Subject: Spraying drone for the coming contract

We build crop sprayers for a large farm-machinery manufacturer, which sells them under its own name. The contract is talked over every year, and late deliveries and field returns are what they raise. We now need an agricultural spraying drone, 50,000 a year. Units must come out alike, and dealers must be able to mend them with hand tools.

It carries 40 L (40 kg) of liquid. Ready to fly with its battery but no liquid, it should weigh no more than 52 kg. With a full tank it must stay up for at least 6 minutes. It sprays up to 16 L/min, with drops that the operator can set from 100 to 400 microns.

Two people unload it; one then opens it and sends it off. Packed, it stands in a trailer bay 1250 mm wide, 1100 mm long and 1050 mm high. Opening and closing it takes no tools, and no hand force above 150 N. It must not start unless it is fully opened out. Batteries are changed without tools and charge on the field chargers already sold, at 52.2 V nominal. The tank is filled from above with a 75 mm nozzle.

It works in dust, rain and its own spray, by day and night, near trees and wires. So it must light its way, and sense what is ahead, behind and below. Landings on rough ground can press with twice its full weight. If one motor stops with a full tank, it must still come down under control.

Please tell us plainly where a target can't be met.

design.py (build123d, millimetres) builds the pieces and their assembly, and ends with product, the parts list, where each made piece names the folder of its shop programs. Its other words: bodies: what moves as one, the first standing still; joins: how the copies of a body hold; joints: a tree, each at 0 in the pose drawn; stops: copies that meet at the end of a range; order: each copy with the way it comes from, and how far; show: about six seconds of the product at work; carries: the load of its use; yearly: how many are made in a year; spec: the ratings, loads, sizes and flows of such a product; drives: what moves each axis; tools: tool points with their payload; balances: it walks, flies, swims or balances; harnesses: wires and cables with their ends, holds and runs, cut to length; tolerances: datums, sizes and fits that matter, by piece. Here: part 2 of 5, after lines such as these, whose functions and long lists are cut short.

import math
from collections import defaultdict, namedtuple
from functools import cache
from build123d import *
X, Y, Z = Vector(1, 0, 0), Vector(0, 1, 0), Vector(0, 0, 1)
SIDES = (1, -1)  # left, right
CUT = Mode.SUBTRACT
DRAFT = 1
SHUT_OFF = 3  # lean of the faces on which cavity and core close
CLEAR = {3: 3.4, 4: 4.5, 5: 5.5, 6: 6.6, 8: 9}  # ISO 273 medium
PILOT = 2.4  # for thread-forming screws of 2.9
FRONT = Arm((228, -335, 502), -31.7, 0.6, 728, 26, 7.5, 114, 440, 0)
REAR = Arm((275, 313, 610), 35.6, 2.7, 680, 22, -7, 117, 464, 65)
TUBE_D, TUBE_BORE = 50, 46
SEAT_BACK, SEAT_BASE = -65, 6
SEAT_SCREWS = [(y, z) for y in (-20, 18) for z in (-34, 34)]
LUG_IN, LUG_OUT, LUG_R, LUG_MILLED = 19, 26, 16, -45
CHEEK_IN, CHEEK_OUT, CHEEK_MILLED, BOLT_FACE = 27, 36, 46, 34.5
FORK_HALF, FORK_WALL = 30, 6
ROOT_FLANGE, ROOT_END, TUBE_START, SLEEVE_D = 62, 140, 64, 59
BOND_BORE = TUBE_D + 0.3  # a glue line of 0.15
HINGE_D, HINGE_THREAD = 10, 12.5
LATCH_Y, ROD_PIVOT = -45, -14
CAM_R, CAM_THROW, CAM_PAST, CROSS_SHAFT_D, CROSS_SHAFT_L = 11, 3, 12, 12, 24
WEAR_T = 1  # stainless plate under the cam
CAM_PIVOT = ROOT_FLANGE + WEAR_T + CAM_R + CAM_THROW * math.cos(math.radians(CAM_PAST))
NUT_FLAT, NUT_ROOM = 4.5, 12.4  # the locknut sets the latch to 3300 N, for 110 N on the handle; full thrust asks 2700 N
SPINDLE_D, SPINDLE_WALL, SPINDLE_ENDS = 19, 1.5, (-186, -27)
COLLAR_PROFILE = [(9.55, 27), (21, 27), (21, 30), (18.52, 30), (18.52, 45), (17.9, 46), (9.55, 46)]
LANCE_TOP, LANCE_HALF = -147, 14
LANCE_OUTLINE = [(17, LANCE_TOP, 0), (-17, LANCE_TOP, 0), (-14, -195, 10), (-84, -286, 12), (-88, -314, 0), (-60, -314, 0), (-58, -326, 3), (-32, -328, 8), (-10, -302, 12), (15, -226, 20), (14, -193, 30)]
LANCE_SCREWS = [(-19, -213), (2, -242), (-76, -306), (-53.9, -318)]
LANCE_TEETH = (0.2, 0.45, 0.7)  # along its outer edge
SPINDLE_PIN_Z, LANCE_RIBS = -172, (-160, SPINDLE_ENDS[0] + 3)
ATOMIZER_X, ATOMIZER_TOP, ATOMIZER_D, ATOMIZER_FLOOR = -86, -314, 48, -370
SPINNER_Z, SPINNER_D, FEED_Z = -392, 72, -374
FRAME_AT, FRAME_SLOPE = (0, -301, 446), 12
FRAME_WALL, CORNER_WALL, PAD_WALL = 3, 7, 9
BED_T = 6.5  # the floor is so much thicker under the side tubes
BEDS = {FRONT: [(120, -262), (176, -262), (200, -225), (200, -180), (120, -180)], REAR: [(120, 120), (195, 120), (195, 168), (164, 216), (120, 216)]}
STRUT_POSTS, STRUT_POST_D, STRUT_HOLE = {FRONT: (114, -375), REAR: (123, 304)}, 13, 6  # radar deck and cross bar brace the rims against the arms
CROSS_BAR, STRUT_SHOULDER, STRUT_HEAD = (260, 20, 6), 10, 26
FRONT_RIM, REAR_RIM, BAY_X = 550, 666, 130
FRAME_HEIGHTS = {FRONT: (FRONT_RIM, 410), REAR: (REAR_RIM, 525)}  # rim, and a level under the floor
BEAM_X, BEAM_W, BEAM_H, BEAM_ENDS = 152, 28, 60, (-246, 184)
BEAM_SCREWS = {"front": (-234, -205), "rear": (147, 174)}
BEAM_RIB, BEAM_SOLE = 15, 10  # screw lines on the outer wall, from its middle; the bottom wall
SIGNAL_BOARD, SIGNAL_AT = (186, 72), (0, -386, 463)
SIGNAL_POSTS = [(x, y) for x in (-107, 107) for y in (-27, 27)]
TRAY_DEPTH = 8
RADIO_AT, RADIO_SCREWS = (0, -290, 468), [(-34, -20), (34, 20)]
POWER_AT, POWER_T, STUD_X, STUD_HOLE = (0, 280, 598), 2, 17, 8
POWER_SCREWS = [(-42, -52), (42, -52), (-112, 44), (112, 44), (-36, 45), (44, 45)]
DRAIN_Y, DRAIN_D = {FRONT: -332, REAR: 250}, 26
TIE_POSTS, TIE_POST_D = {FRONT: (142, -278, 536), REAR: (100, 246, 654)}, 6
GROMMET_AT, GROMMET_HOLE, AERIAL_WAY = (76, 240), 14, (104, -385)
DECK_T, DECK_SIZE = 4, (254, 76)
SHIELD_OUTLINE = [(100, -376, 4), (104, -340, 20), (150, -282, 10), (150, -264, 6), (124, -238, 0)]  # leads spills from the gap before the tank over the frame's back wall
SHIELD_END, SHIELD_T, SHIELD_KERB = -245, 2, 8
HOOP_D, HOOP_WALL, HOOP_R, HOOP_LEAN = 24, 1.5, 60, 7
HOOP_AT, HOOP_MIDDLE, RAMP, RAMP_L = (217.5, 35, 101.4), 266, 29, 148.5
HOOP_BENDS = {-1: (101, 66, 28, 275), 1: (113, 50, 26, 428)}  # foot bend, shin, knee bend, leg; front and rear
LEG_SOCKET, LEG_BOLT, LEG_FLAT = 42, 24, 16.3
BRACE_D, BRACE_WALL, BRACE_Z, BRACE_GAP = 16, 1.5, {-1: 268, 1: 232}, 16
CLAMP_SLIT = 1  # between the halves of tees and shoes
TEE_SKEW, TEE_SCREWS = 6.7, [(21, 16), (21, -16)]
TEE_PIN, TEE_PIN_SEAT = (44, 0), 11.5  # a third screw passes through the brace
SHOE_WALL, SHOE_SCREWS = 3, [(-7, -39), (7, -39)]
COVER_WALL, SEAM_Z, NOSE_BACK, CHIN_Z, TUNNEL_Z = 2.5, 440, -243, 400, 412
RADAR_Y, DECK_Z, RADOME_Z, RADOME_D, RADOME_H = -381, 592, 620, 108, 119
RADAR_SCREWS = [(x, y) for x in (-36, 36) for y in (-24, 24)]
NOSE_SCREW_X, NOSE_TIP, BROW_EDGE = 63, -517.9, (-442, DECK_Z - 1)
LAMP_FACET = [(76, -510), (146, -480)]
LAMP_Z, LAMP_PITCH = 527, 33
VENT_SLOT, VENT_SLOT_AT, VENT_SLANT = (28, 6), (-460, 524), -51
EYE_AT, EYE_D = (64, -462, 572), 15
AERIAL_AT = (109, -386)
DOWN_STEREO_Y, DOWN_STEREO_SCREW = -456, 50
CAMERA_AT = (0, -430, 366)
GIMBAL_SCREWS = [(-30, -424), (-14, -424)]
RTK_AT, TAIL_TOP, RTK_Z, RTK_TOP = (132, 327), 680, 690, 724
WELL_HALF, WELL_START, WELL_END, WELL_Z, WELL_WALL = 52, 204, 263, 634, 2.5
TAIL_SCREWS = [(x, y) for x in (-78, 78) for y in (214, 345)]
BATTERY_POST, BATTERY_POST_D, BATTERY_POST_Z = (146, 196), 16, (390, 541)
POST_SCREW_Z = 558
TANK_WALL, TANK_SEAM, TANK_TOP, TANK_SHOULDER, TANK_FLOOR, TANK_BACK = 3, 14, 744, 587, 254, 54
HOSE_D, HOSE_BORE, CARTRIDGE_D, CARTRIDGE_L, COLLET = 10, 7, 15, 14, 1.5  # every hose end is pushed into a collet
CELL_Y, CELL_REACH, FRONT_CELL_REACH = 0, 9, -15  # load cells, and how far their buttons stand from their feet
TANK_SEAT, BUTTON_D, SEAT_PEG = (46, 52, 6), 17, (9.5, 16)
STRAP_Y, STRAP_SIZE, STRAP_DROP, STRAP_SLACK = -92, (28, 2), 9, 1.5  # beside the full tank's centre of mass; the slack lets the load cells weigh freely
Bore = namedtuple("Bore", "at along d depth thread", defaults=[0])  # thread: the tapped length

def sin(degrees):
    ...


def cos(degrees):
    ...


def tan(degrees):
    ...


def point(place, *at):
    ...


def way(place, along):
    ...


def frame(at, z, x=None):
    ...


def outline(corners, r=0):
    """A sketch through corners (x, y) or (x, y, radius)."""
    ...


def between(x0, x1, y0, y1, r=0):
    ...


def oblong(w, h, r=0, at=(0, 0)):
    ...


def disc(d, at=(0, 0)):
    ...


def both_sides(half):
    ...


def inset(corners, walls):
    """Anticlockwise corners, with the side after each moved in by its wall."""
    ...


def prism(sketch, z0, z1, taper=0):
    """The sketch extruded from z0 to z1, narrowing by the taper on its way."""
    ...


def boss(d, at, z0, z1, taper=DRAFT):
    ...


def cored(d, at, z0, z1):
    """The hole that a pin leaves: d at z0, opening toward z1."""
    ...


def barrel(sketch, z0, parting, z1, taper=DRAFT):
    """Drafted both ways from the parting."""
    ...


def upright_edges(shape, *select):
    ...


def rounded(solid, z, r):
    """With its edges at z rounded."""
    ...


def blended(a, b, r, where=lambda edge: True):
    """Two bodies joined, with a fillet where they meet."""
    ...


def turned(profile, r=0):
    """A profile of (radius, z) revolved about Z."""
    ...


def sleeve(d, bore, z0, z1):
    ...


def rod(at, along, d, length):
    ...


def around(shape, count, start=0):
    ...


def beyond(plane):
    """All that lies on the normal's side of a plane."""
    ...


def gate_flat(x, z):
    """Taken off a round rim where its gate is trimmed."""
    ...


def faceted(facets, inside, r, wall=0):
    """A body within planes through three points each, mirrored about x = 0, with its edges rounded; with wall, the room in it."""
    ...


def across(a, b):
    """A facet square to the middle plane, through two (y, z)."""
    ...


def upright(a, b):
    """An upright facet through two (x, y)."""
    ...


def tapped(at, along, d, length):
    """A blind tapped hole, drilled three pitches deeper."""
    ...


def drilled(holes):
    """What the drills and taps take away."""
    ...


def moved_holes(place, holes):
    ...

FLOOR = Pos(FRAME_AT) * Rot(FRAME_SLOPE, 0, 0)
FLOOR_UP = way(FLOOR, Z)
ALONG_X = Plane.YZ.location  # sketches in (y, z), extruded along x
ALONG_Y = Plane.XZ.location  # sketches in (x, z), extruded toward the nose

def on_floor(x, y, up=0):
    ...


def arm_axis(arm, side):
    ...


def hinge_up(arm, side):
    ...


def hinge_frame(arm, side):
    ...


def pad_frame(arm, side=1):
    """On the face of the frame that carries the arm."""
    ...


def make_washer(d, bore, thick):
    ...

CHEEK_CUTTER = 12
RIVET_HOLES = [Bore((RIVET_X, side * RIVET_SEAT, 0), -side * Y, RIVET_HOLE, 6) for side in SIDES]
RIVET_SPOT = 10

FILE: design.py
def make_arm_root(cast=False):
    back = ROOT_FLANGE - FORK_WALL
    with BuildPart() as root:
        add(ALONG_X * prism(oblong(2 * FORK_HALF, 2 * CHEEK_OUT, 10), ROOT_FLANGE, -LUG_R, DRAFT))
        add(ALONG_X * prism(between(FORK_WALL - FORK_HALF + 1, 40, -26, 26, 3), back, -LUG_R, -0.6), mode=CUT)
        plan = outline([(0, -40), (ROOT_FLANGE, -40), (ROOT_FLANGE, 32), (50, 32), (0, LUG_R - 0.1)]) + disc(2 * LUG_R)
        add(prism(plan.face(), -40, 40), mode=Mode.INTERSECT)
        add(ALONG_X * boss(SLEEVE_D, (0, 0), ROOT_FLANGE, ROOT_END))
        fork = between(LATCH_Y - 10, -28.5, -11.5, 11.5, 2) - between(LATCH_Y - 12, LATCH_Y + 2.5, -3, 3)
        lug = ALONG_X * barrel(fork.face(), 30, ROOT_FLANGE, ROOT_FLANGE + 2.5)
        lug -= beyond(Plane((30, -FORK_HALF + 1, 0), z_dir=(-1, -1, 0)))
        lug -= ALONG_X * prism(between(LATCH_Y - 5.2, LATCH_Y + 6.2, -15, 15), ROOT_FLANGE, ROOT_FLANGE + 3, -3)  # seat of the wear plate
        add(lug - rod((CAM_PIVOT + 1, LATCH_Y, -15), Z, 2 * (CAM_R + CAM_THROW + 1.2), 30))  # hollow that the cam lies in
        add(ALONG_X * prism(between(LATCH_Y + 5.5, -FORK_HALF - 0.1, -8, 8, 1.5), back + 3, 25, -DRAFT), mode=CUT)
        add(ALONG_X * boss(45, (0, 0), back, TUBE_START, -3), mode=CUT)
        add(ALONG_X * boss(BOND_BORE - 0.6 * cast, (0, 0), ROOT_END, TUBE_START, 0.9 * cast), mode=CUT)
        if not cast:
            add(ALONG_X * prism(between(-23, 45, -CHEEK_IN, CHEEK_IN, CHEEK_CUTTER / 2), -20, CHEEK_MILLED), mode=CUT)
            add(rod((0, 0, -40), Z, HINGE_D, 80), mode=CUT)
            add([rod((0, 0, up * BOLT_FACE), up * Z, 18, 3) for up in SIDES], mode=CUT)
            add([*drilled(RIVET_HOLES), *(rod(h.at, -h.along, RIVET_SPOT, 3) for h in RIVET_HOLES)], mode=CUT)
    return root.part


WEAR_PLATE = both_sides([(3.2, 2.7, 0.5), (3.2, -5, 0.5), (11, -5, 1), (11, 6, 1)])


def make_wear_plate():
    with BuildPart() as plate:
        extrude(outline(WEAR_PLATE), WEAR_T)
    return plate.part


def make_friction_plate():
    return make_washer(2 * LUG_R - 1, HINGE_D + 0.2, CHEEK_IN - LUG_OUT)


HINGE_BOLT = [(0, 5), (8, 5), (8.5, 4.5), (8.5, 0), (4.98, 0), (4.98, -67.5), (4, -68.5), (4, -82.5), (0, -82.5)]
HINGE_SOCKET = (6, 3)  # across flats, depth


def make_hinge_bolt():
    with BuildPart() as bolt:
        add(turned(HINGE_BOLT))
        with BuildSketch(Plane.XY.offset(HINGE_BOLT[0][1])):
            RegularPolygon(HINGE_SOCKET[0] / 2, 6, major_radius=False)
        extrude(amount=-HINGE_SOCKET[1], mode=CUT)
    return bolt.part


ROD_L = 115


def make_latch_rod():
    with BuildPart() as bolt:
        Cylinder(6, 8)
        add(rod((0, 0, 0), X, 5, ROD_L))
        Hole(2.55)
    return bolt.part


ROD_HOLE, FLAT_W = 5.2, 12


def cross_shaft_profile():
    r, half = CROSS_SHAFT_D / 2 - 0.03, CROSS_SHAFT_L / 2
    return [(r - 0.5, half), (r, half - 0.5), (r, -half)]


def make_cross_shaft():
    with BuildPart() as shaft:
        add(turned([(0, CROSS_SHAFT_L / 2), *cross_shaft_profile(), (0, -CROSS_SHAFT_L / 2)]))
        add([*around(prism(between(NUT_FLAT, 8, -8, 8), -FLAT_W / 2, FLAT_W / 2), 2), rod((-8, 0, 0), X, ROD_HOLE, 16)], mode=CUT)
    return shaft.part


CAM_CENTRE = (-CAM_THROW * cos(CAM_PAST), CAM_THROW * sin(CAM_PAST))


def make_latch_handle(cast=False):
    """About its cross shaft: x along the arm, y along the shaft, z away from the arm."""
    x, parting = CAM_CENTRE
    foot_x = 52
    foot = SLEEVE_D / 2 - (CAM_PIVOT + foot_x - 2 - ROOT_FLANGE) * tan(DRAFT) + LATCH_Y
    with BuildPart() as handle:
        add(rod((x, -15, parting), Y, 2 * CAM_R, 30))
        add(ALONG_Y * prism(outline([(x, parting), (48, parting), (48, parting + 3), (24, parting + 9), (x, parting + CAM_R - 0.1)]), -15, 15))
        add(barrel(between(-20, 50, -CROSS_SHAFT_L / 2, CROSS_SHAFT_L / 2), -15, parting, 15, 1.5), mode=Mode.INTERSECT)
        add(prism(outline([(14, -10, 0), (40, -10, 20), (62, -17, 20), (88, -17, 8), (88, 17, 8), (62, 17, 20), (40, 10, 20), (14, 10, 0)]), parting, parting + 4, 2))
        add(prism(oblong(5, 14, 2, (foot_x, 0)), parting, foot, 2))
        slot = outline(both_sides([(2.8, -20), (2.8, -9), (NUT_ROOM / 2, -9), (NUT_ROOM / 2, 25.5)]))  # close on the rod, which keeps the handle on its shaft
        add(Rot(0, 0, -90) * barrel(slot, -15, parting, 15, -2), mode=CUT)
        add(prism(oblong(6, 22, 2.9, (78, 0)), parting, parting + 4, -5), mode=CUT)
        if not cast:
            add(rod((0, -15, 0), Y, CROSS_SHAFT_D, 30), mode=CUT)
    return handle.part


def make_fold_sensor():
    with BuildPart() as sensor:
        extrude(between(-14, 22, -6, 6, 2), 5)
        Hole(CLEAR[3] / 2)
    return sensor.part


# ---------------------------------------------------------------- lances

SPINDLE_HOLES = [Bore((0, side * SPINDLE_D / 2, SPINDLE_PIN_Z), -side * Y, 5, 4) for side in SIDES]


def make_lance_spindle():
    with BuildPart() as spindle:
        add(sleeve(SPINDLE_D, SPINDLE_D - 2 * SPINDLE_WALL, *SPINDLE_ENDS))
        add(drilled(SPINDLE_HOLES), mode=CUT)
    return spindle.part


def make_spindle_collar():
    with BuildPart() as collar:
        add(turned(COLLAR_PROFILE))
    return collar.part


HOSE_EXIT, HOSE_SLANT = (-28.6, -318), 20
HOSE_EXIT_WAY = (-sin(HOSE_SLANT), -cos(HOSE_SLANT))
LANCE_SLOT = Pos(-52, -244) * Rot(0, 0, 52.5)


def lance_skin():
    body = prism(outline(LANCE_OUTLINE), 0, LANCE_HALF, 2)
    return body.fillet(2.5, body.edges().group_by(Axis.Z)[-1])


def lance_notches():
    """In the rim: for the spindle, the hose and the atomizer's tongue, and a slot in the upper edge."""
    return [rod((0, SPINDLE_ENDS[0] - 1, 0), Y, SPINDLE_D, 50), rod(Vector(HOSE_EXIT) - Vector(HOSE_EXIT_WAY) * 26, HOSE_EXIT_WAY, 13, 46),
            prism(between(-82.25, -63.75, ATOMIZER_TOP - 1, ATOMIZER_TOP + 13), 0, 5, SHUT_OFF), LANCE_SLOT * prism(oblong(70, 10), 0, 3, SHUT_OFF)]


def make_lance_shell(hand):
    """One half of the lance, lying in its parting plane. hand 1 takes the screws' heads, -1 their threads."""
    wall = 2.2
    floor = LANCE_HALF - wall
    with BuildPart() as shell:
        add(lance_skin())
        low, high = (Vector(corner[:2]) for corner in LANCE_OUTLINE[8:10])
        add([frame(low + (high - low) * u, Z, high - low) * prism(outline([(-7, 1), (-7, -3.5, 1), (8, 1)]), 0, 4, 2) for u in LANCE_TEETH])
        room = prism(outline(inset(LANCE_OUTLINE, [wall + 0.3] * len(LANCE_OUTLINE)), 2), 0, floor, 2)
        ribs = [prism(oblong(40, 2.4, 0, (0, y)), LANCE_HALF - 1.5, 0, DRAFT) for y in LANCE_RIBS]
        for bay in (room - ribs).solids():
            roots = [e for e in upright_edges(bay) if any(abs(e.center().Y - y) < 1.3 for y in LANCE_RIBS)]
            add(rounded(bay.fillet(1.5, roots), floor, wall / 2), mode=CUT)
        add([boss(7.4, at, LANCE_HALF - 1, 0) for at in LANCE_SCREWS])
        add(lance_notches(), mode=CUT)
        add(boss(4.9, (0, SPINDLE_PIN_Z), LANCE_HALF - 1, SPINDLE_D / 2 - SPINDLE_WALL))  # keys the lance to the spindle
        for at in LANCE_SCREWS:
            add(cored(3.2, at, LANCE_HALF, 0) if hand > 0 else cored(PILOT - 0.1, at, LANCE_HALF - 1.6, 0), mode=CUT)
        if hand < 0:
            mirror(about=Plane.XY, mode=Mode.REPLACE)
    return shell.part


TONGUE_HOLE = Bore((LANCE_SCREWS[2][0] - ATOMIZER_X, 5, LANCE_SCREWS[2][1]), -Y, 3.2, 12)
LID_SCREWS = [Bore((0, side * (ATOMIZER_D / 2 - 0.88), ATOMIZER_TOP - 9), -side * Y, PILOT, 9) for side in SIDES]


def make_atomizer_lid(moulded=False):
    with BuildPart() as lid:
        add(turned([(0, ATOMIZER_TOP), (22.4, ATOMIZER_TOP, 1.5), (23, ATOMIZER_TOP - 3), (20.7, ATOMIZER_TOP - 3), (20.5, ATOMIZER_TOP - 5.5), (19.6, ATOMIZER_TOP - 5.5),
                    (19.5, ATOMIZER_TOP - 3), (0, ATOMIZER_TOP - 3)]))
        add(prism(between(4.1, 21, -5, 5, 1), ATOMIZER_TOP, ATOMIZER_TOP + 12.5, 0.5))
        add(around(prism(between(16, 21, -3.5, 3.5), ATOMIZER_TOP - 3, ATOMIZER_TOP - 13, DRAFT) & boss(41.4, (0, 0), ATOMIZER_TOP - 3, ATOMIZER_TOP - 13, 0.6), 2, 90))
        add(prism(between(6.6, 19.2, -2.8, 2.8, 1), ATOMIZER_TOP - 3, ATOMIZER_TOP + 13, -0.5), mode=CUT)
        if not moulded:
            add(drilled([TONGUE_HOLE, *LID_SCREWS]), mode=CUT)
    return lid.part


ATOMIZER_SCREWS = [(0, -9.5), (0, 9.5)]
ATOMIZER_SHAFT_D = 6  # its shoulder takes the pull of the discs' screw
FEED_END, FEED_BOSS_D, FEED_STUD, FEED_BORE = 33, 16, 8, 5  # port and stud M10x1, DIN 3852
FEED_HOLE = Bore((FEED_END, 0, FEED_Z), -X, 10, FEED_STUD + 3, FEED_STUD + 1)
FEED_AXIS = frame((0, 0, FEED_Z), X)


def feed_core():
    step = FEED_END - FEED_HOLE.depth
    return FEED_AXIS * turned([(0, 6), (2.25, 6), (2.9, step - 1), (3.8, step - 0.5), (4.3, FEED_END), (0, FEED_END)])


def make_atomizer_housing(cast=False):
    r, port, top = ATOMIZER_D / 2, FEED_BOSS_D / 2, ATOMIZER_TOP - 3
    with BuildPart() as housing:
        add(turned([(0, FEED_Z + 1.5), (r - 2.5, FEED_Z + 1.5), (r - 2.2, FEED_Z - 7), (r - 0.3, FEED_Z - 7), (r, FEED_Z), (r - 1, top), (0, top)]))
        add([FEED_AXIS * turned([(0, 4.5), (4.8, 4.5), (4.8, 16), (port, 19), (port, FEED_END), (0, FEED_END)]), prism(between(4.3, r - 1, -5, 5), FEED_Z, FEED_Z + 1.5, -2)])
        add(turned([(0, ATOMIZER_FLOOR + 1), (20.3, ATOMIZER_FLOOR + 1), (20.8, top), (0, top)]), mode=CUT)
        add(feed_core(), mode=CUT)
        add([Pos(0, 0, FEED_Z) * turn * gate_flat(r - 0.3, 0) for turn in (Rot(0, 0, 180), Rot(0, 180, 0))], mode=CUT)
        add(rod((9, 0, FEED_Z), -Z, 4.6, 6), mode=CUT)  # outlet over the disc
        add(rod((0, 0, FEED_Z - 6), Z, ATOMIZER_SHAFT_D + 1, 12), mode=CUT)
        add([rod((*at, FEED_Z), Z, CLEAR[3], 6) for at in ATOMIZER_SCREWS], mode=CUT)
        if not cast:
            add(drilled([FEED_HOLE, *(h._replace(d=3.2, depth=3) for h in LID_SCREWS)]), mode=CUT)
    return housing.part


ELBOW_SLANT, ELBOW_REACH = 16, 8  # it points at the hose's exit from the lance
ELBOW_WAY = Vector(sin(ELBOW_SLANT), 0, cos(ELBOW_SLANT))
ELBOW_KNEE = Vector(FEED_END + ELBOW_REACH, 0, FEED_Z)
ELBOW_MOUTH = ELBOW_KNEE + ELBOW_WAY * 24


def make_feed_elbow():
    port, room = hose_port(ELBOW_MOUTH, ELBOW_WAY)
    tip = (FEED_END - FEED_STUD, 0, FEED_Z)
    with BuildPart() as elbow:
        add(rod(tip, X, FEED_HOLE.d, FEED_STUD))
        add(rod(FEED_HOLE.at, X, 14, ELBOW_REACH))
        with Locations(ELBOW_KNEE):
            Sphere(7.5)
        add([rod(ELBOW_KNEE, ELBOW_WAY, 13, 10), port])
        add([rod(tip, X, FEED_BORE, FEED_STUD + ELBOW_REACH + 1), rod(ELBOW_KNEE - ELBOW_WAY * 2, ELBOW_WAY, HOSE_BORE, 12), room], mode=CUT)
    return elbow.part


ATOMIZER_MOTOR_HOLES = [Bore((*at, ATOMIZER_FLOOR + 1), Z, 3, 6, 6) for at in ATOMIZER_SCREWS]
ATOMIZER_SHAFT_HOLES = [Bore((0, 0, SPINNER_Z + 0.5), Z, 3, 9, 9)]
ATOMIZER_MOTOR_TOP = ATOMIZER_FLOOR + 29


def make_atomizer_stator():
    with BuildPart() as motor:
        add(sleeve(36, 0, ATOMIZER_FLOOR + 1, ATOMIZER_MOTOR_TOP))
        add([sleeve(ATOMIZER_SHAFT_D + 0.1, 0, ATOMIZER_FLOOR, ATOMIZER_FLOOR + 27), sleeve(21, 0, ATOMIZER_FLOOR + 9.9, ATOMIZER_FLOOR + 24.1)], mode=CUT)
        add(drilled(ATOMIZER_MOTOR_HOLES), mode=CUT)
    return motor.part


def flatted(d):
    """A shaft's section with its driving flat."""
    return (disc(d) - between(d / 2 - 0.5, d, -d, d)).face()


def make_atomizer_rotor():
    with BuildPart() as rotor:
        add([sleeve(ATOMIZER_SHAFT_D, 0, SPINNER_Z + 7, ATOMIZER_FLOOR + 26.5), sleeve(20, 0, ATOMIZER_FLOOR + 10, ATOMIZER_FLOOR + 24)])
        add(prism(flatted(5), SPINNER_Z + 0.5, SPINNER_Z + 7))
        add(drilled(ATOMIZER_SHAFT_HOLES), mode=CUT)
    return rotor.part


def make_lower_disc():
    with BuildPart() as spinner:
        with BuildSketch():
            Circle(SPINNER_D / 2)
            with PolarLocations(SPINNER_D / 2 + 0.4, 36):
                Rectangle(2.6, 2.6, rotation=45, mode=CUT)  # notched rim
        extrude(amount=2)
        add(around(prism(outline([(15, -0.6), (24, 0.4), (32.5, 5.4), (31.9, 6.4), (23.6, 1.6), (15, 0.6)]), 2, 5), 18))
        add(boss(9, (0, 0), 2, 7))
        add(prism(flatted(5.05), 0, 7), mode=CUT)
    return spinner.part


def make_upper_disc():
    with BuildPart() as cover:
        add(turned([(15, 5), (SPINNER_D / 2 - 1, 5), (SPINNER_D / 2 - 1, 6.4), (16.4, 7.2), (14.6, 9.5), (13, 9.5)]))
    return cover.part


def make_disc_cap():
    with BuildPart() as cap:
        add(turned([(1.7, 0), (10.5, 0), (9.5, -8, 3), (5.6, -12), (4.2, -12), (3.8, -3), (1.7, -3)]))
        add(turned([(5.8, 0), (8.4, 0), (7.6, -7), (6.2, -7)]), mode=CUT)
    return cap.part


# ---------------------------------------------------------------- landing gear

def hoop_frame(side):
    """x runs aft, y up the leaning plane of the hoop."""
    return frame((side * HOOP_AT[0], *HOOP_AT[1:]), (cos(HOOP_LEAN), 0, side * sin(HOOP_LEAN)), Y)


def hoop_half(end):
    """Straights and bends from the middle to the front (-1) or rear (1) end."""
    foot, shin, knee, leg = HOOP_BENDS[end]
    return [(HOOP_MIDDLE / 2, -RAMP), (RAMP_L, foot), (shin, knee), (leg, 0)]


@cache
def hoop_path(end):
    edges, here, heading = [], Vector(0, 0), 0
    ahead = lambda a: Vector(end * cos(a), sin(a))
    for length, bend in hoop_half(end):
        edges.append(Edge.make_line(here, here := here + ahead(heading) * length))
        if bend:
            chord = lambda turn: here + ahead(heading + turn / 2) * 2 * HOOP_R * sin(abs(turn) / 2)
            edges.append(Edge.make_three_point_arc(here, chord(bend / 2), chord(bend)))
            here, heading = chord(bend), heading + bend
    return edges


def leg_top(end):
    """In the hoop's frame: z up the leg, x square to the hoop."""
    leg = hoop_path(end)[-1]
    return frame(leg @ 1, leg % 1, Z)


HOOP_HOLES = [h for end in SIDES for h in moved_holes(leg_top(end), [Bore((HOOP_D / 2, 0, -LEG_BOLT), -X, 5.2, HOOP_D + 2)])]


def make_landing_hoop():
    with BuildPart() as hoop:
        with BuildSketch(Plane(leg_top(-1))):
            Circle(HOOP_D / 2)
            Circle(HOOP_D / 2 - HOOP_WALL, mode=CUT)
        middle = Edge.make_line((-HOOP_MIDDLE / 2, 0), (HOOP_MIDDLE / 2, 0))
        sweep(path=Wire([*hoop_path(-1)[:0:-1], middle, *hoop_path(1)[1:]]))
        add(drilled(HOOP_HOLES), mode=CUT)
    return hoop.part


def leg_frame(end, side):
    return hoop_frame(side) * leg_top(end)


def brace_end(end, side):
    leg = leg_frame(end, side)
    return leg.position + way(leg, Z) * ((BRACE_Z[end] - leg.position.Z) / way(leg, Z).Z)


def brace_half(end):
    return round(brace_end(end, 1).X - BRACE_GAP)


def tee_frame(end, side):
    leg = way(leg_frame(end, 1), Z)
    return frame(brace_end(end, side), side * Y, -side * X) * Rot(side * math.degrees(math.atan2(leg.Y, leg.Z)), 0, 0)


def brace_frame(end):
    return Pos(0, brace_end(end, 1).Y, BRACE_Z[end])


def brace_holes(end):
    return [h for side in SIDES for h in moved_holes(brace_frame(end).inverse() * tee_frame(end, side), [Bore((*TEE_PIN, BRACE_D / 2), -Z, 3.2, BRACE_D + 1)])]


def make_brace(end):
    with BuildPart() as brace:
        add(ALONG_X * sleeve(BRACE_D, BRACE_D - 2 * BRACE_WALL, -brace_half(end), brace_half(end)))
        add(drilled(brace_holes(end)), mode=CUT)
    return brace.part


TEE_LEG = Vector(sin(TEE_SKEW), cos(TEE_SKEW))


def tee_bores():
    return rod(-TEE_LEG * 30, TEE_LEG, HOOP_D, 60) + rod((0, 0, 0), X, BRACE_D, 60)


def make_brace_tee(hand):
    """Half of the clamp: x along the brace, the leg nearly along y. hand 1 takes the screws' heads, -1 their threads."""
    with BuildPart() as tee:
        add([rod(-TEE_LEG * 25, TEE_LEG, HOOP_D + 5, 50), rod((0, 0, 0), X, BRACE_D + 5, 52)])
        add(beyond(Plane.XY.offset(CLAMP_SLIT / 2)), mode=Mode.INTERSECT)
        add(prism(outline([(8, -24), (24, -22, 5), (42, -8), (42, 8), (25, 22, 5), (10, 23)]), CLAMP_SLIT / 2, 4.5, 3))
        fillet([e for e in tee.edges(Select.NEW) + tee.edges().filter_by(GeomType.BSPLINE) if e.length > 10], 1.2)  # the roots of web and branch
        if hand < 0:
            add([boss(6.6, at, 4.5, 9) for at in TEE_SCREWS])
        add(boss(6.6, TEE_PIN, TEE_PIN_SEAT + 2 * (hand < 0), 4.5, -DRAFT))
        add(tee_bores(), mode=CUT)
        add([rod((*at, 0), Z, 3.2 if hand > 0 else PILOT, 14) for at in (*TEE_SCREWS, TEE_PIN)], mode=CUT)
        if hand < 0:
            mirror(about=Plane.XY, mode=Mode.REPLACE)
    return tee.part


def hoop_bend(d, angle):
    return Rot(0, 0, -90 - angle / 2) * Solid.revolve(Plane.XZ * disc(d, (HOOP_R, 0)), angle, Axis.Z)


def make_foot_shoe():
    """Half of the shoe, about the centre of the hoop's bend."""
    with BuildPart() as shoe:
        add(hoop_bend(HOOP_D + 2 * SHOE_WALL, 56))
        add(beyond(Plane.XY.offset(CLAMP_SLIT / 2)), mode=Mode.INTERSECT)
        add(prism(outline([(-20, -45), (0, -52), (20, -45), (12, -34, 4), (-12, -34, 4)]), CLAMP_SLIT / 2, 4.5, 3))
        add(hoop_bend(HOOP_D, 70), mode=CUT)
        add(boss(6.6, SHOE_SCREWS[1], 4.5, 9))
        add([rod((*at, 0), Z, d, 9) for at, d in zip(SHOE_SCREWS, (3.2, PILOT))], mode=CUT)
    return shoe.part


LEG_FLANGE = {-1: [(122, -342), (186, -342), (196, -268), (150, -268), (122, -290)], 1: [(104, 232), (182, 222), (186, 292), (104, 292)]}
LEG_SCREWS = {-1: [(131, -330), (136, -298), (166, -277)], 1: [(113, 279), (113, 243), (141, 236)]}
FLANGE_T = 4.5


def leg_bracket_holes(end, side):
    screws = [Bore(on_floor(side * x, y), -FLOOR_UP, CLEAR[5], FLANGE_T + 0.5) for x, y in LEG_SCREWS[end]]
    return [*moved_holes(leg_frame(end, side).inverse(), screws), Bore((17, 0, -LEG_BOLT), -X, 5.2, 35)]

def make_leg_bracket(end, side, moulded=False):
    """About the leg's top; the flange lies under the frame."""
    own = leg_frame(end, 1).inverse()
    top = Plane(own * FLOOR)
    corners = [tuple(point(own, on_floor(x, y)))[:2] for x, y in LEG_FLANGE[end]]
    with BuildPart() as bracket:
        add(boss(HOOP_D + 7, (0, 0), -LEG_SOCKET, 50, -DRAFT))
        add(prism(oblong(2 * LEG_FLAT - 0.4, 11), -LEG_SOCKET, 50, -0.6))  # flats for the bolt
        gussets = outline([(-15, -LEG_SOCKET + 4), (15, -LEG_SOCKET + 4), (26, 0), (27, 50), (-27, 50), (-26, 0)])
        add(ALONG_X * prism(gussets, -4, 4) & prism(oblong(3, 60), -LEG_SOCKET, 50, -0.6))
        add(prism(outline(corners, 7), 50, -30, 1.5) & blended(bracket.solid(), beyond(top.offset(-FLANGE_T)), 1.5))
        add(beyond(top), mode=CUT)
        add(boss(HOOP_D - 3, (0, 0), 0, 50, -DRAFT), mode=CUT)
        add(boss(HOOP_D + 1.5, (0, 0), 3, 50, -DRAFT), mode=CUT)
        add(boss(HOOP_D + 0.3, (0, 0), 0, -LEG_SOCKET, -0.5), mode=CUT)
        if side < 0:
            mirror(about=Plane.YZ, mode=Mode.REPLACE)
        if not moulded:
            add(drilled(leg_bracket_holes(end, side)), mode=CUT)
    return bracket.part


# ---------------------------------------------------------------- frame

def pad_point(arm, along):
    """On the left hinge pad, in plan: so far from its middle toward the tank."""
    return tuple(point(arm_axis(arm, 1), SEAT_BACK - arm.stub, along * hinge_up(arm, 1), 0))[:2]


def frame_plan(arm):
    """Outline at the height of the hinges, anticlockwise, and the wall after each corner."""
    if arm is FRONT:
        half = [(114, -432), (125, -422), pad_point(arm, -82), pad_point(arm, 46), (176, -192), (131, -192), (131, -250)]
    else:
        half = [(BAY_X, 208), (BAY_X, 134), (179, 134), pad_point(arm, 46), pad_point(arm, -68), (159, 322), (150, 352)]
    pad = 2 if arm is FRONT else 3
    walls = [PAD_WALL if i == pad else CORNER_WALL if 1 <= i <= 4 else FRAME_WALL for i in range(len(half))]
    return both_sides(half), walls + walls[-2::-1] + [FRAME_WALL]


def frame_body(arm, share, z0, z1):
    """The casting's outside (share 0), or the room within its walls (share 1)."""
    corners, walls = frame_plan(arm)
    shrink = (pad_frame(arm).position.Z - z0) * tan(arm.droop)
    body = prism(outline(inset(corners, [shrink + share * w for w in walls])), z0, z1, -arm.droop)
    ends = body.faces().group_by(Axis.Y)[-1 if arm is FRONT else 0]  # the die closes on these across the mouths of the side tubes
    body = body.draft(ends, Plane.XY.offset(on_floor(0, ends[0].center().Y).Z), -SHUT_OFF)
    return body.fillet(4, upright_edges(body))


def frame_posts(arm):
    """Where each post stands, and the height of its top."""
    if arm is FRONT:
        return [(x, SIGNAL_AT[1] + y, SIGNAL_AT[2] - TRAY_DEPTH) for x, y in SIGNAL_POSTS] + [(x, RADIO_AT[1] + y, RADIO_AT[2]) for x, y in RADIO_SCREWS]
    return [(x, POWER_AT[1] + y, POWER_AT[2]) for x, y in POWER_SCREWS] + [(x, y, REAR_RIM) for x, y in TAIL_SCREWS]


CHIN_SCREWS = [(x, y) for x in (-88, 88) for y in (-404, -368)]
CHIN_POST_Z = 420
FRONT_CELL = Pos(0, -250, pad_frame(FRONT).position.Z) * Rot(-FRONT.droop, 0, 0) * Pos(0, 0, 23) * Rot(0, 0, 90)
CELL_SCREWS = [(0, 0, up * BEAM_RIB) for up in SIDES]


def strut_core(arm, side):
    (x, y), (rim, low) = STRUT_POSTS[arm], FRAME_HEIGHTS[arm]
    return boss(STRUT_POST_D - 5.5, (side * x, y), rim - STRUT_HEAD, low, -DRAFT)


def strut_holes(arm, side):
    """The reamed seat of a strut screw's shoulder, and the thread under it."""
    (x, y), rim = STRUT_POSTS[arm], FRAME_HEIGHTS[arm][0]
    seat = STRUT_SHOULDER + 0.5 - (DECK_T if arm is FRONT else CROSS_BAR[2])
    return [Bore((side * x, y, rim), -Z, STRUT_HOLE, seat), tapped((side * x, y, rim - seat), -Z, 5, 10)]


def frame_holes(arm):
    end, holes = (-1 if arm is FRONT else 1), [tapped(at, -Z, 3, 8.5) for at in frame_posts(arm)]
    for side in SIDES:
        holes += moved_holes(pad_frame(arm, side), [Bore((0, y, z), -X, 6, PAD_WALL + 3, PAD_WALL + 3) for y, z in SEAT_SCREWS])
        holes += [Bore(on_floor(side * BEAM_X, y, -BED_T), FLOOR_UP, CLEAR[8], BED_T + 5) for y in BEAM_SCREWS["front" if arm is FRONT else "rear"]]
        holes += strut_holes(arm, side)
        holes += [Bore(on_floor(side * x, y), FLOOR_UP, 5, 11, 11) for x, y in LEG_SCREWS[end]]
    if arm is FRONT:
        holes += [tapped((*at, CHIN_POST_Z), Z, 3, 8.5) for at in CHIN_SCREWS]
        holes += moved_holes(FRONT_CELL, [Bore(at, -X, 5, 9, 9) for at in CELL_SCREWS])
        holes += [Bore(on_floor(side * AERIAL_WAY[0], AERIAL_WAY[1]), FLOOR_UP, 10, FRAME_WALL + 1) for side in SIDES]
    else:
        holes += [Bore((side * BATTERY_POST[0], BATTERY_POST[1], BATTERY_POST_Z[1]), Z, CLEAR[5], 18) for side in SIDES]
        for side in SIDES:
            holes += moved_holes(catch_frame(side) * CATCH_SEAT, [Bore((*at, 0), -Z, 3, FRAME_WALL + 1.5, FRAME_WALL + 1.5) for at in CATCH_SCREWS])
        holes += [Bore(on_floor(side * GROMMET_AT[0], GROMMET_AT[1]), FLOOR_UP, GROMMET_HOLE, FRAME_WALL + 1) for side in SIDES]
    return holes


CABLE_WAY_D = 32


def drain(arm):
    """Drilled where the sprue stood."""
    return Bore(on_floor(0, DRAIN_Y[arm]) - Z * 36, Z, DRAIN_D, 43)


def cable_ways(arm):
    return [h for side in SIDES for h in moved_holes(pad_frame(arm, side), [Bore((0, 0, 0), -X, CABLE_WAY_D, PAD_WALL + 1)])]


def socket_well(wall=0):
    """Where the battery's plug comes down through tail cover and frame."""
    return prism(between(wall - WELL_HALF, WELL_HALF - wall, 180, WELL_END - wall, 6 - wall), WELL_Z + wall, TAIL_TOP + WELL_WALL, -3)


def frame_notches(arm):
    """Cut down into the wall: the mouths of the side tubes, and the nose's slope or the way of the battery's plug."""
    rim, low = FRAME_HEIGHTS[arm]
    span = (-203, -186) if arm is FRONT else (124, 148)
    trough = ALONG_Y * prism(outline(both_sides([(BEAM_W / 2 + 0.5, -BEAM_H / 2, 3.5), (BEAM_W / 2 + 2.5, 150)])), 0, -BEAM_L)
    mouths = [prism(between(-200, 200, *span), low, rim, -0.6) & beam_frame(side) * trough for side in SIDES]
    if arm is FRONT:
        return [*mouths, ALONG_X * prism(outline([(-398, rim), (-450, rim), (-450, 474), (-424, 474)]), -170, 170)]
    return [*mouths, socket_well() & prism(between(-60, 60, 200, 216), low, rim)]


def make_frame(arm, cast=False):
    (rim, low), end = FRAME_HEIGHTS[arm], -1 if arm is FRONT else 1
    under, floor = beyond(Plane(FLOOR)), beyond(Plane(FLOOR).offset(FRAME_WALL))
    with BuildPart() as casting:
        add(frame_body(arm, 0, low, rim) & under)
        add(frame_body(arm, 1, low, rim) & floor, mode=CUT)
        add(frame_notches(arm), mode=CUT)
        within = frame_body(arm, 0.5, low, rim) & under
        for x, y, z in frame_posts(arm):
            dy = math.copysign(6, y - POWER_AT[1]) if z == rim else 0  # the tall posts run into the wall
            add(prism(oblong(7, 7 + 2 * abs(dy), 3.4, (x, y + dy)), z, low, -0.6) & within)
        (x, y), (heading, thick) = STRUT_POSTS[arm], (90, 5) if arm is FRONT else (146, 7)
        beds = (frame_body(arm, 0, low, rim) & beyond(Plane(FLOOR).offset(-BED_T))) - under
        for side in SIDES:
            web = Pos(side * x, y) * Rot(0, 0, 90 - side * heading) * prism(oblong(18, thick, 0, (9, 0)), rim, low, -0.6)
            add([boss(STRUT_POST_D, (side * x, y), rim, low, -0.55) & under, web & within])
            add([strut_core(arm, side), boss(3.8, (side * x, y), rim, rim - 16.8, DRAFT)], mode=CUT)
            add(prism(outline([(side * u, v) for u, v in BEDS[arm]]), low, rim, -DRAFT) & beds)
        x, y, z = TIE_POSTS[arm]
        add([boss(TIE_POST_D, (side * x, y), z, low, -0.6) & under for side in SIDES])
        lands = [boss(12, tuple(on_floor(side * x, y, 5))[:2], on_floor(x, y).Z + 14, low, -2) for side in SIDES for x, y in LEG_SCREWS[end]]
        add([(land & under) - beyond(Plane(FLOOR).offset(9)) for land in lands])
        if arm is FRONT:
            add([barrel(disc(9, at), CHIN_POST_Z, on_floor(*at).Z + 1.5, 438, 2) for at in CHIN_SCREWS])
            add(prism(between(-6, 6, -256.5, -248, 2), rim, low, -0.6) & within)  # for the front load cell
        else:
            for side in SIDES:
                at = (side * BATTERY_POST[0], BATTERY_POST[1])
                add(barrel(disc(13, at), BATTERY_POST_Z[1], on_floor(*at).Z + 1.5, POST_SCREW_Z, 3))
                add(boss(4.6, at, POST_SCREW_Z, POST_SCREW_Z - 12, 3), mode=CUT)
        if not cast:
            add([rod(h.at, h.along, h.d, h.depth) for h in cable_ways(arm)], mode=CUT)
            add(drilled([drain(arm), *frame_holes(arm)]), mode=CUT)
    return casting.part


BEAM_L = round((BEAM_ENDS[1] - BEAM_ENDS[0]) / cos(FRAME_SLOPE))


def beam_frame(side):
    """At the middle of the tube's front end; y runs aft."""
    return Pos(on_floor(side * BEAM_X, BEAM_ENDS[0], FRAME_WALL + BEAM_H / 2)) * Rot(FRAME_SLOPE, 0, 0)


def beam_section(side):
    w, h = BEAM_W / 2, BEAM_H / 2
    rib = lambda z: [(w - 2.5, z - 7), (w - 6, z - 5), (w - 6, z + 5), (w - 2.5, z + 7)]
    inner = [(2.5 - w, BEAM_SOLE - h), (w - 6, BEAM_SOLE - h), *rib(-BEAM_RIB)[2:], *rib(BEAM_RIB), (w - 2.5, h - 2.5), (2.5 - w, h - 2.5)]
    return (oblong(BEAM_W, BEAM_H, 3) - outline([(side * x, z) for x, z in inner], 1)).face()


def folded_axis(arm, side):
    return hinge_frame(arm, side) * Rot(0, 0, arm.fold)


def clip_frame(arm, side):
    """On the middle of the side tube's outer wall: x outward, y up, z along the folded arm."""
    axis, beam = folded_axis(arm, side), beam_frame(side)
    along = way(axis, X)
    along = Vector(0, along.Y, along.Z).normalized() * math.copysign(1, along.Y)
    start = point(beam, side * BEAM_W / 2, 0, 0)
    run = (point(axis, arm.clip_at, 0, 0) - start).dot(along) / way(beam, Y).dot(along)
    return frame(start + way(beam, Y) * run, -side * along, side * X)


def cell_frame(side, y=CELL_Y):
    """On the middle of the side tube's outer wall: x outward, z up. The tank's straps stand there too."""
    beam = beam_frame(side)
    return Pos(point(beam, side * BEAM_W / 2, (y - beam.position.Y) / cos(FRAME_SLOPE), 0)) * Rot(0, 0, 90 - 90 * side)


def beam_holes(side):
    holes = [Bore(on_floor(side * BEAM_X, y, FRAME_WALL), FLOOR_UP, 8, BEAM_SOLE + 3, BEAM_SOLE + 3) for y in (*BEAM_SCREWS["front"], *BEAM_SCREWS["rear"])]
    for arm in (FRONT, REAR):
        holes += moved_holes(clip_frame(arm, side), [Bore((0, up * BEAM_RIB, 0), -X, 5, 8, 8) for up in SIDES])
    for y in (CELL_Y, STRAP_Y):
        holes += moved_holes(cell_frame(side, y), [Bore(at, -X, 5, 8, 8) for at in CELL_SCREWS])
    return moved_holes(beam_frame(side).inverse(), holes)


def make_side_tube(side):
    with BuildPart() as tube:
        extrude(Plane.XZ * beam_section(side), BEAM_L, dir=Y)
        add(drilled(beam_holes(side)), mode=CUT)
    return tube.part


CROSS_BAR_HOLES = [Bore((side * STRUT_POSTS[REAR][0], 0, CROSS_BAR[2] / 2), -Z, STRUT_HOLE, CROSS_BAR[2] + 1) for side in SIDES]


def make_cross_bar():
    with BuildPart() as bar:
        Box(*CROSS_BAR)
        add(drilled(CROSS_BAR_HOLES), mode=CUT)
    return bar.part


CLIP_FOOT, CLIP_HALF, CLIP_WEB, CLIP_GRIP = 5, 10, 3, 0.8
CLIP_PLAY, JAW_T = 1, 4  # 50 N spread the jaws, at 30 MPa
CLIP_SCREWS = [(CLIP_FOOT, up * BEAM_RIB, 0) for up in SIDES]
CLIP_WAY, CLIP_LAND = 5, 1.5  # half the width of a screw's way, and the blunt edge where it runs out of the rim


def clip_ring(arm):
    """The middle of the jaws in the clip, x toward the mouth."""
    tube = clip_frame(arm, 1).inverse() * folded_axis(arm, 1)
    mouth = Vector(*tuple(way(tube, -Y))[:2]).normalized()
    x, y, _ = point(tube, arm.clip_at, 0, 0) - X * CLIP_HALF * abs(way(tube, X).X) + mouth * (CLIP_PLAY - 0.1)
    return frame((x, y, 0), Z, mouth)


def clip_corners(arm):
    """The bracket's outline, anticlockwise."""
    ring, r = clip_ring(arm), TUBE_D / 2 + CLIP_PLAY
    up = 1 if ring.position.Y > 0 else -1
    neck = [tuple(point(ring, u, up * v, 0))[:2] for u, v in ((7 - r, -18), (6 - r, 15), (-r - 26, 15))]
    return [(0, -up * 26), (16, -up * 26), *neck, (8, up * 28), (0, up * 28)][::up]


def clip_screw_ways(arm):
    """They leave the rear clip's rim at a flat angle, and step wider there so that no feather edge stands."""
    octagon = outline(both_sides([(2.6, -CLIP_WAY), (CLIP_WAY, -2.6), (CLIP_WAY, 2.6), (2.6, CLIP_WAY)]))
    neck, heel = (Vector(corner) for corner in clip_corners(arm)[-3:-1])
    ways = []
    for at in CLIP_SCREWS:
        shaft = frame(at, X, Y) * prism(octagon, 0, 170, -0.6)
        if arm is REAR:
            land = heel + (neck - heel) * ((at[1] + CLIP_WAY + CLIP_LAND + 1 - heel.Y) / (neck.Y - heel.Y))
            shaft += Pos(0, 2 * CLIP_LAND) * shaft & beyond(Plane(land, z_dir=X))
        ways.append(shaft + frame(at, X, Y) * cored(5.4, (0, 0), -CLIP_FOOT, 0))
    return ways


def make_arm_clip(arm):
    """A ribbed bracket with two sprung jaws, whose lips snap over the folded arm."""
    ring, r, corners = clip_ring(arm), TUBE_D / 2 + CLIP_PLAY, clip_corners(arm)
    jaws = barrel(disc(2 * (r + JAW_T), tuple(ring.position)[:2]), -CLIP_HALF, 0, CLIP_HALF, 0.6)
    walls = [CLIP_FOOT - 0.1 if a[0] == b[0] == 0 else CLIP_WEB for a, b in zip(corners, corners[1:] + corners[:1])]
    with BuildPart() as clip:
        add(barrel(outline(corners, 2), -CLIP_HALF, 0, CLIP_HALF, 0.6))
        add(jaws)
        fillet(upright_edges(clip, Select.NEW), CLIP_WEB / 2)  # the roots of the jaws
        pocket = (prism(outline(inset(corners, walls)), CLIP_WEB / 2, CLIP_HALF, -0.6) - jaws).solid()
        pocket = rounded(pocket.fillet(2, upright_edges(pocket)), CLIP_WEB / 2, CLIP_WEB / 2)
        add([pocket, pocket.mirror(Plane.XY)], mode=CUT)
        half = [(50, 40), (13, 40), (13, r - 0.2), (9, TUBE_D / 2 - CLIP_GRIP), (5, r), (-r, r, r)]
        add(ring * barrel(outline([*((u, -v, *more) for u, v, *more in half[::-1]), *half]), -CLIP_HALF, 0, CLIP_HALF, -0.6), mode=CUT)
        add(clip_screw_ways(arm), mode=CUT)
    return clip.part


def make_load_cell(place, reach):
    """A gauged block on a screwed foot, with a bored load button under the tank."""
    height = TANK_SHOULDER - TANK_SEAT[2] - point(place, reach, 0, 0).Z
    with BuildPart() as cell:
        add(ALONG_X * prism(between(-14, 14, -22, 24, 3), 0, 6))
        add(prism(between(0, 2 * CELL_REACH, -14, 14, 3), 21, height - 5))
        if reach < 0:
            add(prism(between(reach - CELL_REACH, CELL_REACH, -14, 14, 3), 30, height - 5))
        add(rod((CELL_REACH, -15, (height + 16) / 2), Y, 6, 30), mode=CUT)
        r = BUTTON_D / 2
        add(Pos(reach, 0) * turned([(0, height - 5), (r, height - 5), (r, height - 0.5), (r - 0.5, height), (0, height)]))
        add(rod((reach, 0, height), -Z, SEAT_PEG[0] + 1.5, SEAT_PEG[1] + 1), mode=CUT)
        add([rod(at, X, CLEAR[5], 6) for at in CELL_SCREWS], mode=CUT)
    return cell.part


def make_tank_seat():
    """Welded under the tank's shoulder: it spreads a load button's force over the wall, and its peg locates the tank."""
    length, width, height = TANK_SEAT
    with BuildPart() as seat:
        add(prism(oblong(length, width, 6), 0, -height, DRAFT))
        add([prism(oblong(length - 8, 12, 2, (0, side * (width / 2 - 10))), -height / 2, -height, -2) for side in SIDES], mode=CUT)
        r, tip = SEAT_PEG[0] / 2, -height - SEAT_PEG[1]
        add(turned([(0, -height), (r, -height), (r - 0.2, tip + 3), (r - 1.7, tip), (0, tip)]))
        add(boss(4.5, (0, 0), 0, tip + 3), mode=CUT)
    return seat.part


def make_tank_lug():
    """Welded under the tank's shoulder, with its toe under the strap's lip; x outward from the side tube's wall."""
    toe = -STRAP_DROP - STRAP_SIZE[1] - STRAP_SLACK
    with BuildPart() as lug:
        add(ALONG_Y * prism(outline([(-25, 0), (-25, -5), (-17.5, -5), (-17.5, toe - 6), (-2.5, toe - 6), (-2.5, toe), (-11.5, toe, 1), (-11.5, -5, 1), (13, -5), (13, 0)]), -15, 15))
    return lug.part


def make_tank_strap():
    """Holds the tank down on a rebound."""
    width, thick = STRAP_SIZE
    top = TANK_SHOULDER - STRAP_DROP - cell_frame(1, STRAP_Y).position.Z
    with BuildPart() as strap:
        add(ALONG_Y * prism(outline([(0, -23), (thick, -23), (thick, top, thick + 1), (-9, top), (-9, top - thick), (0, top - thick, 1)]), -width / 2, width / 2))
        add([rod(at, X, CLEAR[5], thick) for at in CELL_SCREWS], mode=CUT)
    return strap.part


# ---------------------------------------------------------------- nose

def nose_body(wall=0):
    (x0, y0), (x1, y1) = LAMP_FACET
    open_ends = [across((-220, 0), (-220, 1)), across((0, 425), (1, 425))]
    roof = [across((-510, 546), (-335, 596)), across((-335, 596), (NOSE_BACK, 601))]
    cheeks = faceted([upright(*LAMP_FACET), [(x0, y0, 507), (x1, y1, 507), (x0, -488, SEAM_Z)], across((-511, 507), (-511, 546)), across((-511, 507), (-489, SEAM_Z)),
                      upright((x1, y1), (166, -345)), [(x1, y1, 507), (166, -345, 507), (140, -459, SEAM_Z)], *roof,
                      [(x1, y1, 541), (166, -345, 566), (132, y1, 555)], *open_ends], (0, -400, 500), 7, wall)
    brow = faceted([across((-519, 541), (-498, 452)), across((-498, 452), (-486, 428)), across((-519, 541), BROW_EDGE), across(BROW_EDGE, (-320, DECK_Z + 1)),
                    [(56, -519, 541), (56, -498, 452), (80, -507, 541)], [(56, -519, 541), (60, *BROW_EDGE), (84, -500, 541)],
                    [(60, *BROW_EDGE), (80, -345, DECK_Z), (92, -442, 555)], upright((96, -500), (100, -345)), across((-326, 0), (-326, 1)), open_ends[1]], (0, -420, 520), 6, wall)
    wings = faceted([upright((160, -352), (192, -308)), upright((192, -308), (196, NOSE_BACK)), [(192, -308, 566), (196, NOSE_BACK, 568), (170, NOSE_BACK, 602)],
                     across((-352, 588), (-318, 599)), across((-318, 599), (NOSE_BACK, 602)), across((-356, 0), (-356, 1)), open_ends[0], across((0, 535), (1, 535))], (0, -300, 570), 6, wall)
    pads = faceted([upright((138, -468), (163, -458)), upright((163, -458), (167, -350)), across((-470, 501), (-350, 504)), across((-470, 454), (-350, 451)),
                    across((-470, 0), (-470, 1)), across((-340, 0), (-340, 1))], (0, -400, 480), 4, wall)
    eyes = [frame((side * EYE_AT[0], EYE_AT[1] + wall, EYE_AT[2]), Y) * boss(24 - 2 * wall, (0, 0), 0, 70, -1) for side in SIDES]
    return (cheeks + pads if wall else blended(cheeks, pads, COVER_WALL / 2)) + (brow - beyond(Plane((0, NOSE_TIP, 0), z_dir=-Y))) + wings + eyes


def lamp_frame(side):
    """On the cheek: x along the lamp, z out of the nose."""
    (x0, y0), (x1, y1) = LAMP_FACET
    return frame((side * ((x0 + x1) / 2), (y0 + y1) / 2, LAMP_Z), (side * (y1 - y0), x0 - x1, 0), (x1 - x0, side * (y1 - y0), 0))


NOSE_HOLES = [Bore((side * NOSE_SCREW_X, RADAR_Y, DECK_Z), -Z, CLEAR[3], 4) for side in SIDES]
ARM_NOTCH_Y = -372


def cheek_vent(side):
    return ALONG_X * Pos(*VENT_SLOT_AT) * Rot(0, 0, VENT_SLANT) * prism(oblong(*VENT_SLOT, 2.5), side * 143, side * 260, -DRAFT)


def nose_trim():
    """Under the seam, round the arms and behind the wings."""
    trim = outline([(-540, SEAM_Z - 1.5), (ARM_NOTCH_Y, SEAM_Z + 1.5), (ARM_NOTCH_Y + 2, 550, 10), (NOSE_BACK, 554), (NOSE_BACK, 620), (-200, 620), (-200, 400), (-540, 400)])
    return ALONG_X * prism(trim, -220, 220)


def radar_notch():
    """Round the radar, and opening toward the tank."""
    r, back = RADOME_D / 2 + 2.6, -318
    flank = lambda y: (r / cos(SHUT_OFF) + (y - RADAR_Y) * tan(SHUT_OFF), y)
    return prism(outline(both_sides([(*flank(RADAR_Y - r), r - 0.1), flank(back), (98, back), (166, -240)])), 560, 620)


def make_nose_cover(moulded=False):
    with BuildPart() as cover:
        add(nose_body())
        add(nose_body(COVER_WALL), mode=CUT)
        add(nose_trim(), mode=CUT)
        add(radar_notch(), mode=CUT)
        for side in SIDES:
            at = lamp_frame(side).position
            add(ALONG_Y * prism(oblong(55, 28, 13, (at.X, at.Z)), 525, 465, -DRAFT), mode=CUT)
            add(rod((side * EYE_AT[0], EYE_AT[1] - 1, EYE_AT[2]), Y, EYE_D + 0.1, COVER_WALL + 2), mode=CUT)
            add(cheek_vent(side), mode=CUT)
        if not moulded:
            add(drilled(NOSE_HOLES), mode=CUT)
    return cover.part


SEAM = Plane((0, -540, SEAM_Z - 1.5), z_dir=(0, -3, ARM_NOTCH_Y + 540))
CHIN_END = Plane((0, -356, CHIN_Z), z_dir=(0, 1, 0.4))
CHIN_WINDOWS = [(0, DOWN_STEREO_Y, 18, 10), (44, -440, 14, 8), (-32, -440, 14, 8)]  # for leads: x, y, length, width


def chin_body(wall=0):
    low = [[(76, -488, SEAM_Z), (140, -460.6, SEAM_Z), (88, -468, CHIN_Z)], across((-492, SEAM_Z), (-472, CHIN_Z)), [(140, -459, SEAM_Z), (153, -372, SEAM_Z), (131, -454, CHIN_Z)],
           across((0, CHIN_Z), (1, CHIN_Z)), across((0, 460), (1, 460)), across((-330, 0), (-330, 1))]
    tunnel = ALONG_Y * prism(outline(both_sides([(66 + wall / 2, TUNNEL_Z + wall, 4 + wall), (86 + wall / 2, CHIN_Z - 12 + wall)])), 300, 520)
    corner = prism(outline(inset([(92, -471), (122, -459.8), (117, -446), (88, -455)], [wall] * 4), 4.5 - wall), CHIN_Z + 18, CHIN_Z + wall, 3)
    hull = faceted(low, (0, -400, 420), 6, wall)
    body = (hull - tunnel).solid()
    if wall:
        body = body.fillet(wall / 2, new_edges(hull, tunnel, combined=body))
    return body + [corner, corner.mirror(Plane.YZ)]


def make_chin_cover():
    with BuildPart() as cover:
        add(chin_body())
        add(chin_body(COVER_WALL), mode=CUT)
        add([beyond(SEAM), beyond(CHIN_END)], mode=CUT)
        for at in CHIN_SCREWS:
            add(boss(12, at, CHIN_POST_Z, CHIN_Z + 1, -2))
            add([boss(7.5, at, CHIN_POST_Z - COVER_WALL, CHIN_Z - 1, -2), rod((*at, CHIN_Z), Z, CLEAR[3], 30)], mode=CUT)
        for side in SIDES:
            add([rod((side * AERIAL_AT[0], AERIAL_AT[1], CHIN_Z), Z, CLEAR[6], 4), rod((side * DOWN_STEREO_SCREW, DOWN_STEREO_Y, TUNNEL_Z), Z, CLEAR[3], 4)], mode=CUT)
        add([rod((*at, TUNNEL_Z), Z, CLEAR[3], 4) for at in GIMBAL_SCREWS], mode=CUT)
        add([prism(oblong(w, h, 3, (x, y)), TUNNEL_Z, TUNNEL_Z + 4) for x, y, w, h in CHIN_WINDOWS], mode=CUT)
    return cover.part


def make_lamp_bezel():
    with BuildPart() as bezel:
        add(prism(oblong(68, 34, 16), 0, 3, 12))
        add([boss(21, (side * LAMP_PITCH / 2, 0), 0, 3, -30) for side in SIDES], mode=CUT)
    return bezel.part


def make_spotlight():
    with BuildPart() as lamp:
        extrude(oblong(56, 26, 12.5), -4)
        extrude(oblong(40, 22, 4), -18)
        add([prism(oblong(2, 30, 0, (x, 0)), -18, -8) for x in (-16, -11, 11, 16)], mode=CUT)
        add([Pos(side * LAMP_PITCH / 2, 0) * turned([(0, 0), (10.3, 0), (10.3, 1.5), (5, 3), (3.5, 2), (0, 2)]) for side in SIDES])
    return lamp.part


def make_forward_stereo_camera():
    with BuildPart() as camera:
        for side in SIDES:
            add(frame((side * EYE_AT[0], 0, 0), Y) * turned([(0, 1), (4, 1), (5.5, 0), (EYE_D / 2, 0), (EYE_D / 2, COVER_WALL), (9, COVER_WALL), (9, 22), (0, 22)]))
        add(ALONG_Y * prism(between(-EYE_AT[0], EYE_AT[0], -16, 2, 3), -22, -10))
    return camera.part


DOWN_STEREO_HOLES = [Bore((side * DOWN_STEREO_SCREW, 0, 0), -Z, 3, 8, 8) for side in SIDES]


def make_downward_stereo_camera():
    with BuildPart() as camera:
        add(prism(outline(both_sides([(44, -16), (65, -8), (65, 10)]), 5), 0, -18, 6))
        fillet(camera.edges().group_by(Axis.Z)[0], 2)
        for side in SIDES:
            add(frame((side * 36, -9, -8), (0, -1, -0.4)) * turned([(0, 0), (6, 0), (6, 9), (4, 9), (3, 8), (0, 8)]))
        add(drilled(DOWN_STEREO_HOLES), mode=CUT)
    return camera.part


GIMBAL_FACE, GIMBAL_MOTOR_END, CAMERA_HALF = -42, -22, 19
GIMBAL_MOTOR_HOLES = [Bore((GIMBAL_FACE, y, 0), X, 3, 5, 5) for y in (-8, 8)]
GIMBAL_HOLES = [Bore((x, y - CAMERA_AT[1], TUNNEL_Z - CAMERA_AT[2]), -Z, 3, 7, 7) for x, y in GIMBAL_SCREWS]


def make_gimbal_bracket(cast=False):
    top = TUNNEL_Z - CAMERA_AT[2]
    with BuildPart() as bracket:
        add(ALONG_X * prism(outline([(-16, -16, 15), (16, -16, 15), (16, top), (-5, top), (-16, 8, 12)]), GIMBAL_FACE, GIMBAL_FACE - 4, 4))
        add(ALONG_X * prism(between(-4, 16, top - 6, top + 2), GIMBAL_FACE, -8, DRAFT) - beyond(Plane((GIMBAL_FACE, 0, top), z_dir=(tan(0.5), 0, 1))))
        add([ALONG_X * boss(CLEAR[3], (h.at[1], 0), GIMBAL_FACE, GIMBAL_FACE - 4, -3) for h in GIMBAL_MOTOR_HOLES], mode=CUT)
        if not cast:
            add(drilled(GIMBAL_HOLES), mode=CUT)
    return bracket.part


def make_gimbal_stator():
    with BuildPart() as motor:
        add(ALONG_X * sleeve(30, 0, GIMBAL_FACE, GIMBAL_MOTOR_END - 0.2))
        add([ALONG_X * sleeve(8.1, 0, GIMBAL_FACE + 8, 0), ALONG_X * sleeve(18.4, 0, GIMBAL_FACE + 8, GIMBAL_FACE + 15.1)], mode=CUT)
        add(drilled(GIMBAL_MOTOR_HOLES), mode=CUT)
    return motor.part


def make_gimbal_rotor():
    with BuildPart() as rotor:
        add([ALONG_X * sleeve(d, 0, a, b) for d, a, b in ((18, GIMBAL_FACE + 8.1, GIMBAL_FACE + 15), (8, GIMBAL_FACE + 15, GIMBAL_MOTOR_END), (26, GIMBAL_MOTOR_END, -CAMERA_HALF))])
        add(ALONG_X * prism(flatted(8), -CAMERA_HALF, 8 - CAMERA_HALF))
    return rotor.part


def make_pilot_camera():
    with BuildPart() as camera:
        add(ALONG_X * prism(oblong(44, 44, 17), -CAMERA_HALF, CAMERA_HALF))
        fillet(camera.edges().group_by(Axis.X)[-1], 8)
        add(ALONG_Y * turned([(0, 12), (14, 12), (14, 27), (12, 29), (9, 29), (7, 27), (0, 28)]))
        add(ALONG_X * prism(flatted(8), -CAMERA_HALF, 8.5 - CAMERA_HALF), mode=CUT)
    return camera.part


def make_aerial():
    with BuildPart() as aerial:
        add(turned([(0, 10), (3, 10), (3, 0), (6.5, 0), (5.5, -5), (0, -5)]))
        add(Pos(0, 0, -2) * Rot(9, 0, 0) * turned([(0, 0), (4.6, 0), (3.8, -92, 3), (0, -92)]))
    return aerial.part


DECK_WINDOW = 26
DECK_SCREWS = [(side * STRUT_POSTS[FRONT][0], STRUT_POSTS[FRONT][1] - RADAR_Y) for side in SIDES]


def make_radar_deck():
    with BuildPart() as deck:
        with BuildSketch():
            add(outline(deck_outline()))
            Circle(DECK_WINDOW / 2, mode=CUT)
            with Locations(RADAR_SCREWS):
                Circle(CLEAR[3] / 2, mode=CUT)
            with Locations(DECK_SCREWS):
                Circle(STRUT_HOLE / 2, mode=CUT)
        extrude(amount=DECK_T)
    return deck.part


def deck_outline():
    w, h = DECK_SIZE[0] / 2, DECK_SIZE[1] / 2
    return both_sides([(50, -h, 10), (w, -17, 5), (w, 17, 5), (50, h, 10)])


def make_drip_shield():
    floor, corners = FRONT_RIM + DECK_T, both_sides(SHIELD_OUTLINE)

    def body(wall):
        plan = [(*at, max(corner[2] - wall, 0)) for at, corner in zip(inset(corners, [wall] * len(corners)), corners)]
        gaps = [disc(2 * (RADAR_FOOT_R + 0.05 + wall), (0, RADAR_Y)), between(-18 - wall, 18 + wall, RADAR_Y, RADAR_Y + 58 + wall, 1 + wall), between(-50 - wall, 50 + wall, -286 - wall, -200, 8 + wall)]
        return prism(outline(plan), floor + wall, floor + SHIELD_KERB, DRAFT - wall) - [prism(gap, floor + wall, floor + SHIELD_KERB, wall - DRAFT) for gap in gaps]

    with BuildPart() as shield:
        add(body(0))
        room = body(SHIELD_T).solid()
        room = room.fillet(0.75 * SHIELD_T, [e for e in upright_edges(room) if abs(e.center().X) < RADAR_FOOT_R + 2 * SHIELD_T and e.center().Y < RADAR_Y + 10])
        add([rounded(room, floor + SHIELD_T, SHIELD_T / 2), beyond(Plane((0, SHIELD_END, floor), z_dir=(0, 1, tan(DRAFT))))], mode=CUT)
        add([prism(between(side * 56, side * 124, -252, -250), floor, FRONT_RIM, DRAFT) for side in SIDES])
    return shield.part


RADAR_FOOT_R = RADOME_D / 2 + 2.4
MODULE_SCREWS = [(0, -24), (0, 24)]
